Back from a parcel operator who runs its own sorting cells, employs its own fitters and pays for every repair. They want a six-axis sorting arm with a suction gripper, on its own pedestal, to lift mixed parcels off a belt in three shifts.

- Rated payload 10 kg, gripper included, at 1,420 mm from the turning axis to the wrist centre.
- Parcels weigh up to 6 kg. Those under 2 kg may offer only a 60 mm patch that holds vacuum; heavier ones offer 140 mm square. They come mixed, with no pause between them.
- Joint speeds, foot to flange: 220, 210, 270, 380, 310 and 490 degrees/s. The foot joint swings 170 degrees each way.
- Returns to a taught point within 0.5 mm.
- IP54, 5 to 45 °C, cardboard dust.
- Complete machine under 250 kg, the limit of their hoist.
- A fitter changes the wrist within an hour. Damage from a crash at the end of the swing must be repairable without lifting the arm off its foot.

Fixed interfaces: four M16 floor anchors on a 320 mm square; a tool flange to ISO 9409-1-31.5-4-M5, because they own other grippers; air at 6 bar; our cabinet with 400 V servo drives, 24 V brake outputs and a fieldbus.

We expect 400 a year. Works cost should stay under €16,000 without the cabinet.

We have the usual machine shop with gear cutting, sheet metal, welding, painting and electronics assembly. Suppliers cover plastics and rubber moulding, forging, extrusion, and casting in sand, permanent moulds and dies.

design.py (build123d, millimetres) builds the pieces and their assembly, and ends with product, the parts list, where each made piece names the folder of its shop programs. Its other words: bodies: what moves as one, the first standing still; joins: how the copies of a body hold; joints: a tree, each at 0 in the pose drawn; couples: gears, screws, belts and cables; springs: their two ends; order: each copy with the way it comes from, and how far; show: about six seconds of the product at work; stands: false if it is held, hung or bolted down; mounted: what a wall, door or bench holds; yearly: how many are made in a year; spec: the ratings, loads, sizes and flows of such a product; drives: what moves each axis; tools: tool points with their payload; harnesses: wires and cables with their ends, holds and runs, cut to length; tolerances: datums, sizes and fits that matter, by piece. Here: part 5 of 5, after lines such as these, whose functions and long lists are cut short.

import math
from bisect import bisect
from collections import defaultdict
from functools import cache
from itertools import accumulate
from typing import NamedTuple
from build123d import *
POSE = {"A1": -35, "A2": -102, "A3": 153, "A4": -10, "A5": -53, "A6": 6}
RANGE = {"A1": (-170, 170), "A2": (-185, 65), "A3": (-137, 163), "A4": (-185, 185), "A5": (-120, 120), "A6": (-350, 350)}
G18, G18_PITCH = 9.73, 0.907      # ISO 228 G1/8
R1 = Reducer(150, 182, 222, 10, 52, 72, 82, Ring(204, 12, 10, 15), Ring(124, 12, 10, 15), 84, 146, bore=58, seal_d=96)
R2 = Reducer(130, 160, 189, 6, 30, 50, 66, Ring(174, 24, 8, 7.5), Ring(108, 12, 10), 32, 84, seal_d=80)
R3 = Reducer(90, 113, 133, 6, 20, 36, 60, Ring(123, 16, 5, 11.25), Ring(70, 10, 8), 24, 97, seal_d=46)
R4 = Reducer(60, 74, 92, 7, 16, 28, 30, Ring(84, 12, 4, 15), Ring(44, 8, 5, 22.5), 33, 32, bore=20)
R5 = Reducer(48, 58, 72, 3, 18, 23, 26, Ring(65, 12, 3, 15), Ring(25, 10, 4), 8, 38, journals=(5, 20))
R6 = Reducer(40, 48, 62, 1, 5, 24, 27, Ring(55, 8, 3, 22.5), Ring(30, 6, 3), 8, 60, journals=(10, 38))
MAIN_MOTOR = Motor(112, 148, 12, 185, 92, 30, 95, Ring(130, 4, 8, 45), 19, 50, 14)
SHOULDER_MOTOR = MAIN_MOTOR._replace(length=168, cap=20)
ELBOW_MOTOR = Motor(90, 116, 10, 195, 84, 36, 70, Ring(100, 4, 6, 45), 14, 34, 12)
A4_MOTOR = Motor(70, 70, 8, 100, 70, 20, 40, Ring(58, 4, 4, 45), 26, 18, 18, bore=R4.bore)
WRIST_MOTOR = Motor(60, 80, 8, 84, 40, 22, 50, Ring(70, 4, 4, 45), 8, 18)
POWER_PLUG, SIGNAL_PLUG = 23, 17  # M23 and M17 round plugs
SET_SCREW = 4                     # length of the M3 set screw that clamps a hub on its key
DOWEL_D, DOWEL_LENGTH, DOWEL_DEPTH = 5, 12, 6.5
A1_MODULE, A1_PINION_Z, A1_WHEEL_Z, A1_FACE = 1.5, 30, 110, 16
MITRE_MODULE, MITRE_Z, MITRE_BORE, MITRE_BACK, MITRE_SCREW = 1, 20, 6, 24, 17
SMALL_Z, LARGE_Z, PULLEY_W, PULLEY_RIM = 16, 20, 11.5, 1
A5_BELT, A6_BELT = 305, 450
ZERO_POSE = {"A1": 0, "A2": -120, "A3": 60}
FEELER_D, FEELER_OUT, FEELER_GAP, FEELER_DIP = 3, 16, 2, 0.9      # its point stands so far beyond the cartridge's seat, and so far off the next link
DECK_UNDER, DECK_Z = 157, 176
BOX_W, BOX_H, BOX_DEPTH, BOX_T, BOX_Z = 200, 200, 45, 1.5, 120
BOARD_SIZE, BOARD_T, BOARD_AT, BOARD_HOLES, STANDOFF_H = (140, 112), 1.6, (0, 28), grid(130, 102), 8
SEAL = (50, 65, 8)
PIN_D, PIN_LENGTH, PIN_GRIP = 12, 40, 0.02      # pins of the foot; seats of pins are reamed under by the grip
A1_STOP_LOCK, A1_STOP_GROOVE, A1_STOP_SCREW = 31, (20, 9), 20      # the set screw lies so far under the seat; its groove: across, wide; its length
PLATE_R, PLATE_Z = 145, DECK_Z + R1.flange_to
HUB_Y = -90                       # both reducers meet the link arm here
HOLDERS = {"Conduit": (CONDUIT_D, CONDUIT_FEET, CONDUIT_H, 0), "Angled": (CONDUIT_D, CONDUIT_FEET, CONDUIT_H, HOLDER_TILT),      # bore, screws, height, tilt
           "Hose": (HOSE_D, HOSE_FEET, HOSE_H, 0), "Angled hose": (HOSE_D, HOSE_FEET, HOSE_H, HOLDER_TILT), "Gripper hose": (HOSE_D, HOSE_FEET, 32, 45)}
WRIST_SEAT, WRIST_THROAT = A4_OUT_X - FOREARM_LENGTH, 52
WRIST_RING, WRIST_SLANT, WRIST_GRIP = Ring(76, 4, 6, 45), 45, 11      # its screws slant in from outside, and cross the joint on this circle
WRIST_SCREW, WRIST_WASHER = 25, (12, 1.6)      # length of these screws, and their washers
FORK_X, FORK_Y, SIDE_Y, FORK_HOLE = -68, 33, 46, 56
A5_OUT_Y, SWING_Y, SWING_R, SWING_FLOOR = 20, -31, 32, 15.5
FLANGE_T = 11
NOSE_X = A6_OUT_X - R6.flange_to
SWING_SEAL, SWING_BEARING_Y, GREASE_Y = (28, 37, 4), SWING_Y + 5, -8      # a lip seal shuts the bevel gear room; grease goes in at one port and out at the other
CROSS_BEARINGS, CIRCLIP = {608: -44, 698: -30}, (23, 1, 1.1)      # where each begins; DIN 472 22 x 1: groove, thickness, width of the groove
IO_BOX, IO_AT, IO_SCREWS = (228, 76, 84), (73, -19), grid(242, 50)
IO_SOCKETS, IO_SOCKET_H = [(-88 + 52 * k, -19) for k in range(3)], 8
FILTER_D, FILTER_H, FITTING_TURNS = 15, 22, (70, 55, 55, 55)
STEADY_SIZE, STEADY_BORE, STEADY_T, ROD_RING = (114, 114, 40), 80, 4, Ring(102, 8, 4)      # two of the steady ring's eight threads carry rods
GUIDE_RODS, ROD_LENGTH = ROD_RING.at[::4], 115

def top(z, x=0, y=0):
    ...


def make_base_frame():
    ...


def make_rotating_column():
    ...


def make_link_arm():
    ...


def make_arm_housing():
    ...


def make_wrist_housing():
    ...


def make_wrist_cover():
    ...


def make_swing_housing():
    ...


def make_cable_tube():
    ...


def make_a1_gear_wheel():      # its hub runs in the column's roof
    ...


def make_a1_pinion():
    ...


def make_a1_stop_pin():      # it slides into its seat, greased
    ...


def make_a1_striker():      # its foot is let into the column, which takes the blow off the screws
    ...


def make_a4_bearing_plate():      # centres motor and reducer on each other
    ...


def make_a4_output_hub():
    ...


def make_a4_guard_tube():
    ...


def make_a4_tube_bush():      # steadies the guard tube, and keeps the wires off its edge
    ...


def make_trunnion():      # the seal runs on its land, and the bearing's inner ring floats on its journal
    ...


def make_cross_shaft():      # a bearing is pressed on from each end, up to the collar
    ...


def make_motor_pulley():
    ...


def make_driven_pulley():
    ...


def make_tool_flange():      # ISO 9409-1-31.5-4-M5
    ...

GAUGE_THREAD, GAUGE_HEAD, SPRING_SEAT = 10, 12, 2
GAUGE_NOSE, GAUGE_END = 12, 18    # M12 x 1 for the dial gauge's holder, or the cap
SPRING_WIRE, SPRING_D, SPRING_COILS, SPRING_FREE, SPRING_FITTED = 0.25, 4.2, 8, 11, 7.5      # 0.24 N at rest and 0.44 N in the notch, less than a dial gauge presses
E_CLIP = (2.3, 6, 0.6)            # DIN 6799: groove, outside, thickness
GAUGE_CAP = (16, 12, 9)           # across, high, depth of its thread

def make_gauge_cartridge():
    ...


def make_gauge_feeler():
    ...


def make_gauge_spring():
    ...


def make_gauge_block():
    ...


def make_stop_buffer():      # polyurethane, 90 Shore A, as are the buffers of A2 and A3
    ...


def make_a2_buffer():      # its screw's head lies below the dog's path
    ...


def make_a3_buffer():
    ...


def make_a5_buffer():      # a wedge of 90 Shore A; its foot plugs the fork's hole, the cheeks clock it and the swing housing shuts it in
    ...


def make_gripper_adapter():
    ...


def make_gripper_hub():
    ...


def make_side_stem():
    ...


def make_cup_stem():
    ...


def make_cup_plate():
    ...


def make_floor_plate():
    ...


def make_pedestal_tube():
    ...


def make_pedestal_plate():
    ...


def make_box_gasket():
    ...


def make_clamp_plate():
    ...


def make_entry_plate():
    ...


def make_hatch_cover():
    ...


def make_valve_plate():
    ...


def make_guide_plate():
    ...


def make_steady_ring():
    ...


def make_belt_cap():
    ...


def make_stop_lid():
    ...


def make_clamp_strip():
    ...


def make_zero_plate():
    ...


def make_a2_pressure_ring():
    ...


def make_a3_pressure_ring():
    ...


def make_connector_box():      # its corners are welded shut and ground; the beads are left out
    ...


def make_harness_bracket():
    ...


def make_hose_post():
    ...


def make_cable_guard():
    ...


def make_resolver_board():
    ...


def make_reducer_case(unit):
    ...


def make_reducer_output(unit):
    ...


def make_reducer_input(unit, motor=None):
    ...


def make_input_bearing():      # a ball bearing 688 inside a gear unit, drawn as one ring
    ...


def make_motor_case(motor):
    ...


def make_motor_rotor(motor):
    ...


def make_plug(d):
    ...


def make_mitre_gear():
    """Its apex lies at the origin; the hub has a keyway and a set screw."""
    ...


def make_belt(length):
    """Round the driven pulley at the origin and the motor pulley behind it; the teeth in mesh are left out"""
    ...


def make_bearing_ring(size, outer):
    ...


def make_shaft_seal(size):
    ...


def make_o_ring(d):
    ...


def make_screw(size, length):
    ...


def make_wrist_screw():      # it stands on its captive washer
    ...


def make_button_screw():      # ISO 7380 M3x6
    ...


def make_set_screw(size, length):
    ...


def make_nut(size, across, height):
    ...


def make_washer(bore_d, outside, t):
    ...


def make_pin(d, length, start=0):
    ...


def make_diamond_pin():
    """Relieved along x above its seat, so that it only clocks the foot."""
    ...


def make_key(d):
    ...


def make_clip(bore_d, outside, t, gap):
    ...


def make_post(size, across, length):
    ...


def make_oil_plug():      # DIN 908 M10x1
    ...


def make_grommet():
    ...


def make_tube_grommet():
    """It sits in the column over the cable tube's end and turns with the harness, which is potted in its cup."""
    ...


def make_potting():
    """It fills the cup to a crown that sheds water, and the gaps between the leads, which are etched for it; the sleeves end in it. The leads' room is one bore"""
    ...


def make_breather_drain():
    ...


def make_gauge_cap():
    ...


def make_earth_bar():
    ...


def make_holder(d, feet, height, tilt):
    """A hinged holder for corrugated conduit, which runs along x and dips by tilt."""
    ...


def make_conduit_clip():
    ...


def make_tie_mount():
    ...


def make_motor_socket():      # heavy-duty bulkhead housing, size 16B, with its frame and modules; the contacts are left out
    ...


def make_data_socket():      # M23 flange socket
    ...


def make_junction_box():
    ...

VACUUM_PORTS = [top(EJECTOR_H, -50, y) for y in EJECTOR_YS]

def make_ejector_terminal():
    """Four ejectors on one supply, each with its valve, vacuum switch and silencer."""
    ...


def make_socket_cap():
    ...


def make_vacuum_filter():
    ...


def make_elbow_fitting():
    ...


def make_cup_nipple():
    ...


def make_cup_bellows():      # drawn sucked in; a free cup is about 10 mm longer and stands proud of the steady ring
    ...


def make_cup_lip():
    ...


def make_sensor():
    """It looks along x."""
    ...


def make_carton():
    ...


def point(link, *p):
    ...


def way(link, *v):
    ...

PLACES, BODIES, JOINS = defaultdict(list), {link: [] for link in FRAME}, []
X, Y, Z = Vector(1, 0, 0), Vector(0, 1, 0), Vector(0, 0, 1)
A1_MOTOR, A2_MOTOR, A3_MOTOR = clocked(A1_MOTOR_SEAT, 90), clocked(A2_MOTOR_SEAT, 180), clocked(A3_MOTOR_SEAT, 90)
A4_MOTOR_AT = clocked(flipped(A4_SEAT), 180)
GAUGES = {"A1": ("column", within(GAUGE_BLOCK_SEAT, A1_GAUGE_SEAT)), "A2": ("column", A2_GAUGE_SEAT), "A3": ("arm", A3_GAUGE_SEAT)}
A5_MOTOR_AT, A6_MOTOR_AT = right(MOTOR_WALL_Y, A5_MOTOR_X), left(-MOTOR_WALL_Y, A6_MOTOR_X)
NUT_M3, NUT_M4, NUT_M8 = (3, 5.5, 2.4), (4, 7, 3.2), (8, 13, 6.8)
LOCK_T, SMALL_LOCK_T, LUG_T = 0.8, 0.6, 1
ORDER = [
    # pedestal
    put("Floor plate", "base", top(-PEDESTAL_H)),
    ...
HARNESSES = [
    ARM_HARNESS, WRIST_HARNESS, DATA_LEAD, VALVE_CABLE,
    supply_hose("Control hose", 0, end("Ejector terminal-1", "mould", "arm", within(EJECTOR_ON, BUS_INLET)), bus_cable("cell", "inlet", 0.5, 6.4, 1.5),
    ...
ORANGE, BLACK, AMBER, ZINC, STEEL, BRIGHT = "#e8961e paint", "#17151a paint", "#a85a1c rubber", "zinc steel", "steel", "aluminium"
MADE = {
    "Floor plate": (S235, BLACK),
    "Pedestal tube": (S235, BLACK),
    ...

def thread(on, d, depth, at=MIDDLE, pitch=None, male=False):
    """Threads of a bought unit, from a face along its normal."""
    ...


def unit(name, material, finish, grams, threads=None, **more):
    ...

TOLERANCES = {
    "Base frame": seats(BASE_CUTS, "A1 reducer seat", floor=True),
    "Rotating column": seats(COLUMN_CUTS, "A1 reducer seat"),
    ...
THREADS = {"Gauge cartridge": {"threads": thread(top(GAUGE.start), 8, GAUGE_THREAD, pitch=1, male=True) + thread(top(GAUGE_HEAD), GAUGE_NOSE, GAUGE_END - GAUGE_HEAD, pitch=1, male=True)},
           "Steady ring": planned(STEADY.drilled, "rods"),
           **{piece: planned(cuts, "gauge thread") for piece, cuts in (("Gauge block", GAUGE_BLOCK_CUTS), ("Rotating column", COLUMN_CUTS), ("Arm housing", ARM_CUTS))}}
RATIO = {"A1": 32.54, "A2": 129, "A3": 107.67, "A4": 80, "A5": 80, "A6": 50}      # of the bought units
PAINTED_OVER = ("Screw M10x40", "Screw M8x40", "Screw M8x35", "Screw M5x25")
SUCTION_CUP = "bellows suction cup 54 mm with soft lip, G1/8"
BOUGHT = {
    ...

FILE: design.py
    "Grommet": unit("slit cable grommet 32 x 5 for a 12 mm bundle", "rubber", "black rubber", 5),
    "Tube grommet": unit("ribbed cup grommet for a 54 mm bore", "rubber", "black rubber", 16),
    "Potting": unit("two-part polyurethane potting compound, 60 Shore A", "rubber", "black rubber", 14),
    "Breather drain": unit("breather drain M8x1 with sintered disc, IP66", "brass", "nickel", 5, thread(Plane.XY, 8, -7, pitch=1, male=True)),
    "Gauge cap": unit("slotted protective screw cap M12x1", "PA6", "white plastic", 1.5, thread(Plane.XY, GAUGE_NOSE, GAUGE_CAP[2], pitch=1)),
    "Earth bar": unit("earth bar 10 x 10 with 7 screw terminals, 0.25 to 6 mm2", "brass", "brass", 72),
    "Conduit holder": unit("hinged conduit holder NW23", "PA6", "black plastic", 40),
    "Angled holder": unit("angled holder for conduit NW23, whose rib lets the conduit turn", "PA6", "black plastic", 42),
    "Hose holder": unit("hinged conduit holder NW13", "PA6", "black plastic", 12),
    "Angled hose holder": unit("angled holder for conduit NW13", "PA6", "black plastic", 13),
    "Gripper hose holder": unit("45 degree holder for conduit NW13", "PA6", "black plastic", 13),
    "Conduit clip": unit("lined pipe clip DIN 3016, 31 mm", "steel", ZINC, 45),
    "Tie mount": unit("screw mount for a cable tie", "PA6", "black plastic", 1),
    "Motor socket": unit("heavy-duty bulkhead socket size 16B with gasket and hinged frame + PE, Han-Modular type: three E Protected modules of 6 crimp contacts, 16 A, 830 V, "
                         "and one DD module of 12 crimp contacts, 10 A, 250 V", "aluminium", "grey paint", 260),
    "Data socket": unit("M23 flange socket with gasket, signal insert of 6 pins", "zinc", "nickel", 45),
    "Box post": unit("hexagon spacer M5x45, male and female", "steel", ZINC, 19, thread(Plane.XY, 5, -8, male=True) + thread(top(BOX_DEPTH), 5, -12)),
    "Standoff": {"bought": "STANDOFF M3x8"},
    "Junction box": unit("fieldbus input box 24 V, IP65", "PC", "#c4c5cb plastic", 620, thread(top(IO_BOX[2]), 12, IO_SOCKET_H, IO_SOCKETS[2:], pitch=1, male=True)),
    "Socket cap": unit("screw cap for an M12 connector", "PA6", "black plastic", 4, thread(Plane.XY, 12, 9, pitch=1)),
    "Ejector terminal": unit("vacuum ejector terminal, four ejectors with 24 V valves, vacuum switches and silencers", "PA6-GF30", "#d9d6d0 plastic", 1500,
                             [t for port in VACUUM_PORTS for t in thread(port, 6, -8)]),
    "Vacuum filter": unit("screw-in vacuum filter M6", "PA6", "black plastic", 5, thread(Plane.XY, 6, -5, male=True) + thread(top(FILTER_H), 6, -7)),
    "Elbow fitting": unit("push-in swivel elbow fitting M6, 8 mm hose", "brass", "#2f7fd0 plastic", 7, thread(Plane.XY, 6, -5, male=True)),
    "Parcel sensor": unit("laser distance sensor 24 V, 1 W, 50 to 500 mm, IO-Link, with moulded cable", "PC", "#8c2a2c plastic", 35),
    "Cup nipple": unit(SUCTION_CUP, "aluminium", "black paint", 16, thread(Plane.XY, G18, -6.5, pitch=G18_PITCH, male=True)),
    "Suction cup": unit(SUCTION_CUP, "TPU", "#b9c23c rubber", 16),
    "Cup lip": unit(SUCTION_CUP, "TPU", "#2f6fa8 rubber", 8),
    "Guide rod": {"bought": f"ROD M{ROD_RING.size}x{ROD_LENGTH}"},
    "Carton": unit("parcel", "card", "#b89c78 paint", 800, prop=True),
    "Dowel 12x40": unit("hardened dowel pin ISO 8734, 12 m6 x 40, 60 HRC", "bearing steel 100Cr6", STEEL, 35),
    "Diamond pin": unit("hardened diamond locating pin 12 m6 x 40", "bearing steel 100Cr6", STEEL, 30),
    "Dowel 5x12": {"bought": "ISO2338 5x12"},
    "Washer M8": unit("hardened washer DIN 6340, 8.4 x 23 x 4", "steel", STEEL, 11),
    "Washer M16": {"bought": "ISO7089 M16"},
    **{piece: {"bought": f"ISO4032 {piece.split()[1]}"} for piece in PLACES if piece.startswith("Nut")},
    "Set screw M3x4": {"bought": "ISO4026 M3x4"},
    "Set screw M8x20": {"bought": f"ISO4026 M8x{A1_STOP_SCREW}"},
    "Grease plug": {"bought": "ISO4026 M6x6"},
    "Wrist screw": unit(f"socket head screw M6x{WRIST_SCREW} with captive washer, ISO 10644, 8.8", "steel", "blackened steel", 8,
                        thread(Plane.XY, WRIST_RING.size, WRIST_WASHER[1] - WRIST_SCREW, male=True)),
    "Blanking screw": {"bought": "ISO4026 M8x8"},
    "Channel plug": {"bought": "ISO4026 M6x6"},
    "Button screw": {"bought": "ISO7380 M3x6"},
    "Earth lock washer": unit("serrated lock washer DIN 6798 A8.4", "steel", ZINC, 1),
    "Earth bolt": {"bought": "ISO4762 M8x20"},
    "Frame lock washer": unit("serrated lock washer DIN 6798 A5.3", "steel", ZINC, 0.3),
    "Frame earth screw": {"bought": "ISO4762 M5x20"},
    **{piece: {"bought": f"ISO4762 {piece.split()[1]}", **({"finish": ORANGE} if piece in PAINTED_OVER else {})} for piece in PLACES if piece.startswith("Screw")},
}


# ================================================================ joints and drives
def hinge(name, on, moves, at, axis, **more):
    """at and axis are given in the frame of the moving body."""
    return {"name": name, "type": "hinge", "on": on, "moves": moves, "at": point(moves, *at), "axis": way(moves, *axis), **more}


AXES = [("A1", "base", "column", (0, 0, DECK_Z + 30), Z), ("A2", "column", "link arm", (0, HUB_Y + 20, 0), Y), ("A3", "link arm", "arm", (0, HUB_Y + 20, 0), Y),
        ("A4", "arm", "wrist", (WRIST_SEAT - 15, 0, 0), X), ("A5", "wrist", "swing", (0, 0, 0), Y), ("A6", "swing", "tool", (-FLANGE_T - 8, 0, 0), X)]
# The A6 cross shaft runs in the trunnion of the wrist, on the A5 axis; its angle is counted from the swing housing, whose gear it drives
SHAFTS = [("A1 input", "column", (0, 0, PLATE_Z), Z), ("A1 rotor", "column", A1_MOTOR.origin, Z), ("A2 rotor", "column", A2_MOTOR.origin, Y),
          ("A3 rotor", "arm", A3_MOTOR.origin, Y), ("A4 rotor", "arm", A4_MOTOR_AT.origin, X),
          ("A5 input", "wrist", (0, SIDE_Y - 2, 0), Y), ("A5 rotor", "wrist", A5_MOTOR_AT.origin, Y), ("A6 input", "swing", (NOSE_X, 0, 0), X),
          ("A6 cross shaft", "swing", (0, SWING_Y, 0), Y), ("A6 rotor", "wrist", A6_MOTOR_AT.origin, Y)]


def feeler(axis, link, on):
    return {"name": f"{axis} feeler", "type": "slide", "on": link, "moves": f"{axis} feeler", "at": point(link, *on.offset(-5).origin), "axis": way(link, *-on.z_dir),
            "range": [0, FEELER_GAP + FEELER_DIP], "after": {axis: ZERO_POSE[axis] - POSE[axis]}}


def geared(follows, axis, sense):
    return {"follows": follows, "drive": axis, "ratio": sense * RATIO[axis], "between": [f"{axis} reducer input-1", f"{axis} reducer {'case' if axis in ('A1', 'A3') else 'output'}-1"], "unit": True}


def drive(joint, motor, copy, rated, peak, speed, **more):
    return {"joint": joint, "by": [f"{motor} motor-{copy}", f"{motor} motor rotor-{copy}"], "rated": rated, "peak": peak, "speed": speed, "brake": True, **more}


def move(seconds, *angles):
    return {"move": {axis: angle - POSE[axis] for axis, angle in zip(POSE, angles)}, "seconds": seconds}


def copies(piece, shape):
    return [place * shape for place in PLACES[piece]]


if __name__ == "__main__":
    assembly = Compound(children=[
        *copies("Floor plate", make_floor_plate()),  # Floor plate
        *copies("Pedestal tube", make_pedestal_tube()),  # Pedestal tube
        *copies("Pedestal plate", make_pedestal_plate()),  # Pedestal plate
        *copies("Base frame", make_base_frame()),  # Base frame
        *copies("Cable tube", make_cable_tube()),  # Cable tube
        *copies("Connector box", make_connector_box()),  # Connector box
        *copies("Box gasket", make_box_gasket()),  # Box gasket
        *copies("Harness bracket", make_harness_bracket()),  # Harness bracket
        *copies("Resolver board", make_resolver_board()),  # Resolver board
        *copies("Rotating column", make_rotating_column()),  # Rotating column
        *copies("A1 gear wheel", make_a1_gear_wheel()),  # A1 gear wheel
        *copies("A1 pinion", make_a1_pinion()),  # A1 pinion
        *copies("Cable guard", make_cable_guard()),  # Cable guard
        *copies("Gauge cartridge", make_gauge_cartridge()),  # Gauge cartridge
        *copies("Gauge feeler", make_gauge_feeler()),  # Gauge feeler
        *copies("Gauge spring", make_gauge_spring()),  # Gauge spring
        *copies("Gauge block", make_gauge_block()),  # Gauge block
        *copies("A1 stop pin", make_a1_stop_pin()),  # A1 stop pin
        *copies("A1 striker", make_a1_striker()),  # A1 striker
        *copies("Stop lid", make_stop_lid()),  # Stop lid
        *copies("Stop buffer", make_stop_buffer()),  # Stop buffer
        *copies("A2 buffer", make_a2_buffer()),  # A2 buffer
        *copies("A3 buffer", make_a3_buffer()),  # A3 buffer
        *copies("A5 buffer", make_a5_buffer()),  # A5 buffer
        *copies("Link arm", make_link_arm()),  # Link arm
        *copies("A2 pressure ring", make_a2_pressure_ring()),  # A2 pressure ring
        *copies("A3 pressure ring", make_a3_pressure_ring()),  # A3 pressure ring
        *copies("Clamp plate", make_clamp_plate()),  # Clamp plate
        *copies("Arm housing", make_arm_housing()),  # Arm housing
        *copies("Hatch cover", make_hatch_cover()),  # Hatch cover
        *copies("Entry plate", make_entry_plate()),  # Entry plate
        *copies("A4 bearing plate", make_a4_bearing_plate()),  # A4 bearing plate
        *copies("A4 guard tube", make_a4_guard_tube()),  # A4 guard tube
        *copies("A4 tube bush", make_a4_tube_bush()),  # A4 tube bush
        *copies("A4 output hub", make_a4_output_hub()),  # A4 output hub
        *copies("Wrist housing", make_wrist_housing()),  # Wrist housing
        *copies("Clamp strip", make_clamp_strip()),  # Clamp strip
        *copies("Wrist cover", make_wrist_cover()),  # Wrist cover
        *copies("Belt cap", make_belt_cap()),  # Belt cap
        *copies("Zero plate", make_zero_plate()),  # Zero plate
        *copies("Swing housing", make_swing_housing()),  # Swing housing
        *copies("Trunnion", make_trunnion()),  # Trunnion
        *copies("Cross shaft", make_cross_shaft()),  # Cross shaft
        *copies("Motor pulley", make_motor_pulley()),  # Motor pulley
        *copies("Driven pulley", make_driven_pulley()),  # Driven pulley
        *copies("Tool flange", make_tool_flange()),  # Tool flange
        *copies("Valve plate", make_valve_plate()),  # Valve plate
        *copies("Hose post", make_hose_post()),  # Hose post
        *copies("Gripper adapter", make_gripper_adapter()),  # Gripper adapter
        *copies("Gripper hub", make_gripper_hub()),  # Gripper hub
        *copies("Side stem", make_side_stem()),  # Side stem
        *copies("Cup stem", make_cup_stem()),  # Cup stem
        *copies("Cup plate", make_cup_plate()),  # Cup plate
        *copies("Guide plate", make_guide_plate()),  # Guide plate
        *copies("Steady ring", make_steady_ring()),  # Steady ring
        *copies("A1 reducer case", make_reducer_case(R1)),  # A1 reducer case
        *copies("A1 reducer output", make_reducer_output(R1)),  # A1 reducer output
        *copies("A1 reducer input", make_reducer_input(R1)),  # A1 reducer input
        *copies("A2 reducer case", make_reducer_case(R2)),  # A2 reducer case
        *copies("A2 reducer output", make_reducer_output(R2)),  # A2 reducer output
        *copies("A2 reducer input", make_reducer_input(R2, MAIN_MOTOR)),  # A2 reducer input
        *copies("A3 reducer case", make_reducer_case(R3)),  # A3 reducer case
        *copies("A3 reducer output", make_reducer_output(R3)),  # A3 reducer output
        *copies("A3 reducer input", make_reducer_input(R3, ELBOW_MOTOR)),  # A3 reducer input
        *copies("A4 reducer case", make_reducer_case(R4)),  # A4 reducer case
        *copies("A4 reducer output", make_reducer_output(R4)),  # A4 reducer output
        *copies("A4 reducer input", make_reducer_input(R4, A4_MOTOR)),  # A4 reducer input
        *copies("A5 reducer case", make_reducer_case(R5)),  # A5 reducer case
        *copies("A5 reducer output", make_reducer_output(R5)),  # A5 reducer output
        *copies("A5 reducer input", make_reducer_input(R5)),  # A5 reducer input
        *copies("A5 reducer front bearing", make_input_bearing()),  # A5 reducer front bearing
        *copies("A5 reducer rear bearing", make_input_bearing()),  # A5 reducer rear bearing
        *copies("A6 reducer case", make_reducer_case(R6)),  # A6 reducer case
        *copies("A6 reducer output", make_reducer_output(R6)),  # A6 reducer output
        *copies("A6 reducer input", make_reducer_input(R6)),  # A6 reducer input
        *copies("A6 reducer front bearing", make_input_bearing()),  # A6 reducer front bearing
        *copies("A6 reducer rear bearing", make_input_bearing()),  # A6 reducer rear bearing
        *copies("A1 motor", make_motor_case(MAIN_MOTOR)),  # A1 motor
        *copies("A1 motor rotor", make_motor_rotor(MAIN_MOTOR)),  # A1 motor rotor
        *copies("A2 motor", make_motor_case(SHOULDER_MOTOR)),  # A2 motor
        *copies("A2 motor rotor", make_motor_rotor(SHOULDER_MOTOR)),  # A2 motor rotor
        *copies("A3 motor", make_motor_case(ELBOW_MOTOR)),  # A3 motor
        *copies("A3 motor rotor", make_motor_rotor(ELBOW_MOTOR)),  # A3 motor rotor
        *copies("A4 motor", make_motor_case(A4_MOTOR)),  # A4 motor
        *copies("A4 motor rotor", make_motor_rotor(A4_MOTOR)),  # A4 motor rotor
        *copies("Wrist motor", make_motor_case(WRIST_MOTOR)),  # Wrist motor
        *copies("Wrist motor rotor", make_motor_rotor(WRIST_MOTOR)),  # Wrist motor rotor
        *copies("Power plug", make_plug(POWER_PLUG)),  # Power plug
        *copies("Signal plug", make_plug(SIGNAL_PLUG)),  # Signal plug
        *copies("Mitre gear", make_mitre_gear()),  # Mitre gear
        *copies("A5 belt", make_belt(A5_BELT)),  # A5 belt
        *copies("A6 belt", make_belt(A6_BELT)),  # A6 belt
        *copies("Bearing 608 outer", make_bearing_ring(608, outer=True)),  # Bearing 608 outer
        *copies("Bearing 608 inner", make_bearing_ring(608, outer=False)),  # Bearing 608 inner
        *copies("Bearing 698 outer", make_bearing_ring(698, outer=True)),  # Bearing 698 outer
        *copies("Bearing 698 inner", make_bearing_ring(698, outer=False)),  # Bearing 698 inner
        *copies("Bearing 6805 outer", make_bearing_ring(6805, outer=True)),  # Bearing 6805 outer
        *copies("Bearing 6805 inner", make_bearing_ring(6805, outer=False)),  # Bearing 6805 inner
        *copies("Bearing 6812 outer", make_bearing_ring(6812, outer=True)),  # Bearing 6812 outer
        *copies("Bearing 6812 inner", make_bearing_ring(6812, outer=False)),  # Bearing 6812 inner
        *copies("Shaft seal", make_shaft_seal(SEAL)),  # Shaft seal
        *copies("Swing seal", make_shaft_seal(SWING_SEAL)),  # Swing seal
        *copies("O-ring 46", make_o_ring(46)),  # O-ring 46
        *copies("O-ring 75", make_o_ring(75)),  # O-ring 75
        *copies("O-ring 80", make_o_ring(80)),  # O-ring 80
        *copies("O-ring 96", make_o_ring(96)),  # O-ring 96
        *copies("O-ring 100", make_o_ring(100)),  # O-ring 100
        *copies("O-ring 110", make_o_ring(110)),  # O-ring 110
        *copies("O-ring 157", make_o_ring(157)),  # O-ring 157
        *copies("O-ring 179", make_o_ring(179)),  # O-ring 179
        *copies("Oil plug", make_oil_plug()),  # Oil plug
        *copies("Grommet", make_grommet()),  # Grommet
        *copies("Tube grommet", make_tube_grommet()),  # Tube grommet
        *copies("Potting", make_potting()),  # Potting
        *copies("Breather drain", make_breather_drain()),  # Breather drain
        *copies("Gauge cap", make_gauge_cap()),  # Gauge cap
        *copies("Earth bar", make_earth_bar()),  # Earth bar
        *copies("Conduit holder", make_holder(*HOLDERS["Conduit"])),  # Conduit holder
        *copies("Hose holder", make_holder(*HOLDERS["Hose"])),  # Hose holder
        *copies("Angled holder", make_holder(*HOLDERS["Angled"])),  # Angled holder
        *copies("Angled hose holder", make_holder(*HOLDERS["Angled hose"])),  # Angled hose holder
        *copies("Gripper hose holder", make_holder(*HOLDERS["Gripper hose"])),  # Gripper hose holder
        *copies("Conduit clip", make_conduit_clip()),  # Conduit clip
        *copies("Tie mount", make_tie_mount()),  # Tie mount
        *copies("Motor socket", make_motor_socket()),  # Motor socket
        *copies("Data socket", make_data_socket()),  # Data socket
        *copies("Box post", make_post(5, 8, BOX_DEPTH)),  # Box post
        *copies("Standoff", make_washer(3, 4.2, STANDOFF_H)),  # Standoff
        *copies("Junction box", make_junction_box()),  # Junction box
        *copies("Ejector terminal", make_ejector_terminal()),  # Ejector terminal
        *copies("Socket cap", make_socket_cap()),  # Socket cap
        *copies("Vacuum filter", make_vacuum_filter()),  # Vacuum filter
        *copies("Elbow fitting", make_elbow_fitting()),  # Elbow fitting
        *copies("Parcel sensor", make_sensor()),  # Parcel sensor
        *copies("Cup nipple", make_cup_nipple()),  # Cup nipple
        *copies("Suction cup", make_cup_bellows()),  # Suction cup
        *copies("Cup lip", make_cup_lip()),  # Cup lip
        *copies("Guide rod", make_pin(ROD_RING.size, ROD_LENGTH, -ROD_LENGTH)),  # Guide rod
        *copies("Carton", make_carton()),  # Carton
        *copies("Dowel 12x40", make_pin(PIN_D, PIN_LENGTH)),  # Dowel 12x40
        *copies("Diamond pin", make_diamond_pin()),  # Diamond pin
        *copies("Dowel 5x12", make_pin(DOWEL_D, DOWEL_LENGTH)),  # Dowel 5x12
        *copies("Key 2x2", make_key(MITRE_BORE)),  # Key 2x2
        *copies("Key 3x3", make_key(8)),  # Key 3x3
        *copies("Circlip", make_clip(18, *CIRCLIP[:2], 4)),  # Circlip
        *copies("E-clip", make_clip(*E_CLIP, 1.9)),  # E-clip
        *copies("Washer M8", make_washer(8.4, 23, 4)),  # Washer M8
        *copies("Washer M16", make_washer(17, 30, 3)),  # Washer M16
        *copies("Nut M3", make_nut(*NUT_M3)),  # Nut M3
        *copies("Nut M4", make_nut(*NUT_M4)),  # Nut M4
        *copies("Nut M8", make_nut(*NUT_M8)),  # Nut M8
        *copies("Set screw M3x4", make_set_screw(3, SET_SCREW)),  # Set screw M3x4
        *copies("Set screw M8x20", make_set_screw(8, A1_STOP_SCREW)),  # Set screw M8x20
        *copies("Grease plug", make_set_screw(6, 6)),  # Grease plug
        *copies("Wrist screw", make_wrist_screw()),  # Wrist screw
        *copies("Blanking screw", make_set_screw(8, 8)),  # Blanking screw
        *copies("Channel plug", make_set_screw(6, 6)),  # Channel plug
        *copies("Button screw", make_button_screw()),  # Button screw
        *copies("Earth bolt", make_screw(8, 20)),  # Earth bolt
        *copies("Earth lock washer", make_washer(8.4, 15, LOCK_T)),  # Earth lock washer
        *copies("Frame earth screw", make_screw(5, 20)),  # Frame earth screw
        *copies("Frame lock washer", make_washer(5.3, 10, SMALL_LOCK_T)),  # Frame lock washer
        *copies("Screw M3x8", make_screw(3, 8)),  # Screw M3x8
        *copies("Screw M3x10", make_screw(3, 10)),  # Screw M3x10
        *copies("Screw M3x12", make_screw(3, 12)),  # Screw M3x12
        *copies("Screw M3x25", make_screw(3, 25)),  # Screw M3x25
        *copies("Screw M4x8", make_screw(4, 8)),  # Screw M4x8
        *copies("Screw M4x10", make_screw(4, 10)),  # Screw M4x10
        *copies("Screw M4x12", make_screw(4, 12)),  # Screw M4x12
        *copies("Screw M4x16", make_screw(4, 16)),  # Screw M4x16
        *copies("Screw M4x20", make_screw(4, 20)),  # Screw M4x20
        *copies("Screw M4x25", make_screw(4, 25)),  # Screw M4x25
        *copies("Screw M4x30", make_screw(4, 30)),  # Screw M4x30
        *copies("Screw M5x12", make_screw(5, 12)),  # Screw M5x12
        *copies("Screw M5x16", make_screw(5, 16)),  # Screw M5x16
        *copies("Screw M5x20", make_screw(5, 20)),  # Screw M5x20
        *copies("Screw M5x25", make_screw(5, 25)),  # Screw M5x25
        *copies("Screw M5x50", make_screw(5, 50)),  # Screw M5x50
        *copies("Screw M6x12", make_screw(6, 12)),  # Screw M6x12
        *copies("Screw M6x20", make_screw(6, 20)),  # Screw M6x20
        *copies("Screw M8x20", make_screw(8, 20)),  # Screw M8x20
        *copies("Screw M8x25", make_screw(8, 25)),  # Screw M8x25
        *copies("Screw M8x35", make_screw(8, 35)),  # Screw M8x35
        *copies("Screw M8x40", make_screw(8, 40)),  # Screw M8x40
        *copies("Screw M10x35", make_screw(10, 35)),  # Screw M10x35
        *copies("Screw M10x40", make_screw(10, 40)),  # Screw M10x40
        *copies("Screw M16x45", make_screw(16, 45)),  # Screw M16x45
    ])

product = {
    "name": "Six-axis parcel sorting robot arm",
    "yearly": 400,
    "pieces": {piece: {"folder": piece.lower().replace(" ", "_"), "material": material, "finish": finish, **THREADS.get(piece, {})}
               for piece, (material, finish) in MADE.items()} | BOUGHT,
    "bodies": BODIES,
    "joins": JOINS,
    # The ranges are the bare robot's. Past 90 degrees of A5 the parcel, and past 100 the gripper, can meet the forearm; with this gripper the controller stops A5 at 80
    "joints": [hinge(*axis, range=[end - POSE[axis[0]] for end in RANGE[axis[0]]]) for axis in AXES] + [hinge(name, on, name, at, axis) for name, on, at, axis in SHAFTS]
              + [feeler(axis, *seat) for axis, seat in GAUGES.items()],
    "springs": [{"copy": f"Gauge spring-{k}", "from": [link, point(link, *on.offset(SPRING_SEAT).origin)], "to": [f"{axis} feeler", point(link, *on.offset(SPRING_SEAT + SPRING_FITTED).origin)]}
                for k, (axis, (link, on)) in enumerate(GAUGES.items(), 1)],
    "couples": [
        geared("A1 input", "A1", 1), geared("A2 rotor", "A2", 1), geared("A3 rotor", "A3", -1),
        geared("A4 rotor", "A4", -1), geared("A5 input", "A5", -1), geared("A6 input", "A6", -1),
        {"follows": "A1 rotor", "drive": "A1 input", "ratio": -A1_WHEEL_Z / A1_PINION_Z, "between": ["A1 pinion-1", "A1 gear wheel-1"]},
        {"follows": "A5 rotor", "drive": "A5 input", "ratio": LARGE_Z / SMALL_Z, "between": ["Motor pulley-1", "Driven pulley-1"], "belt": "A5 belt-1"},
        {"follows": "A6 cross shaft", "drive": "A6 input", "ratio": 1, "between": ["Mitre gear-1", "Mitre gear-2"]},
        {"follows": "A6 rotor", "drive": "A6 cross shaft", "ratio": LARGE_Z / SMALL_Z, "between": ["Motor pulley-2", "Driven pulley-2"], "belt": "A6 belt-1"}],
    "drives": [drive("A1", "A1", 1, 490, 1225, 220), drive("A2", "A2", 1, 680, 1900, 210), drive("A3", "A3", 1, 245, 612, 270),
               drive("A4", "A4", 1, 33, 73, 380), drive("A5", "Wrist", 1, 28, 57, 310), drive("A6", "Wrist", 2, 11, 23, 490, **{"with": "A5"})],
    "tools": [{"on": "Tool flange-1", "at": point("tool", 0, 0, 0), "payload_kg": 10}],
    "harnesses": HARNESSES,
    "tolerances": TOLERANCES,
    "order": ORDER,
    # The swing with the parcel is slowed for the cup; the way back stands for an empty gripper that changes faces
    "show": [move(1, -35, -95, 125, 0, -30, 0), move(2.4, 140, -80, 115, 45, -45, -35), move(1, 140, -45, 110, 0, -65, 0),
             move(1.6, -60, -55, 115, 0, -60, -90), move(1.2, *POSE.values())],
    "stands": False,
    "mounted": ["Floor plate-1"],      # by four M16 floor anchors, which are left out
    # 160 kg for the arm; pedestal, valve group, gripper and carton are an estimate of 46 kg.
    "spec": {"grams": 206000, "volts": 400, "ip": 54, "celsius": [5, 45], "ambient": 45},
}
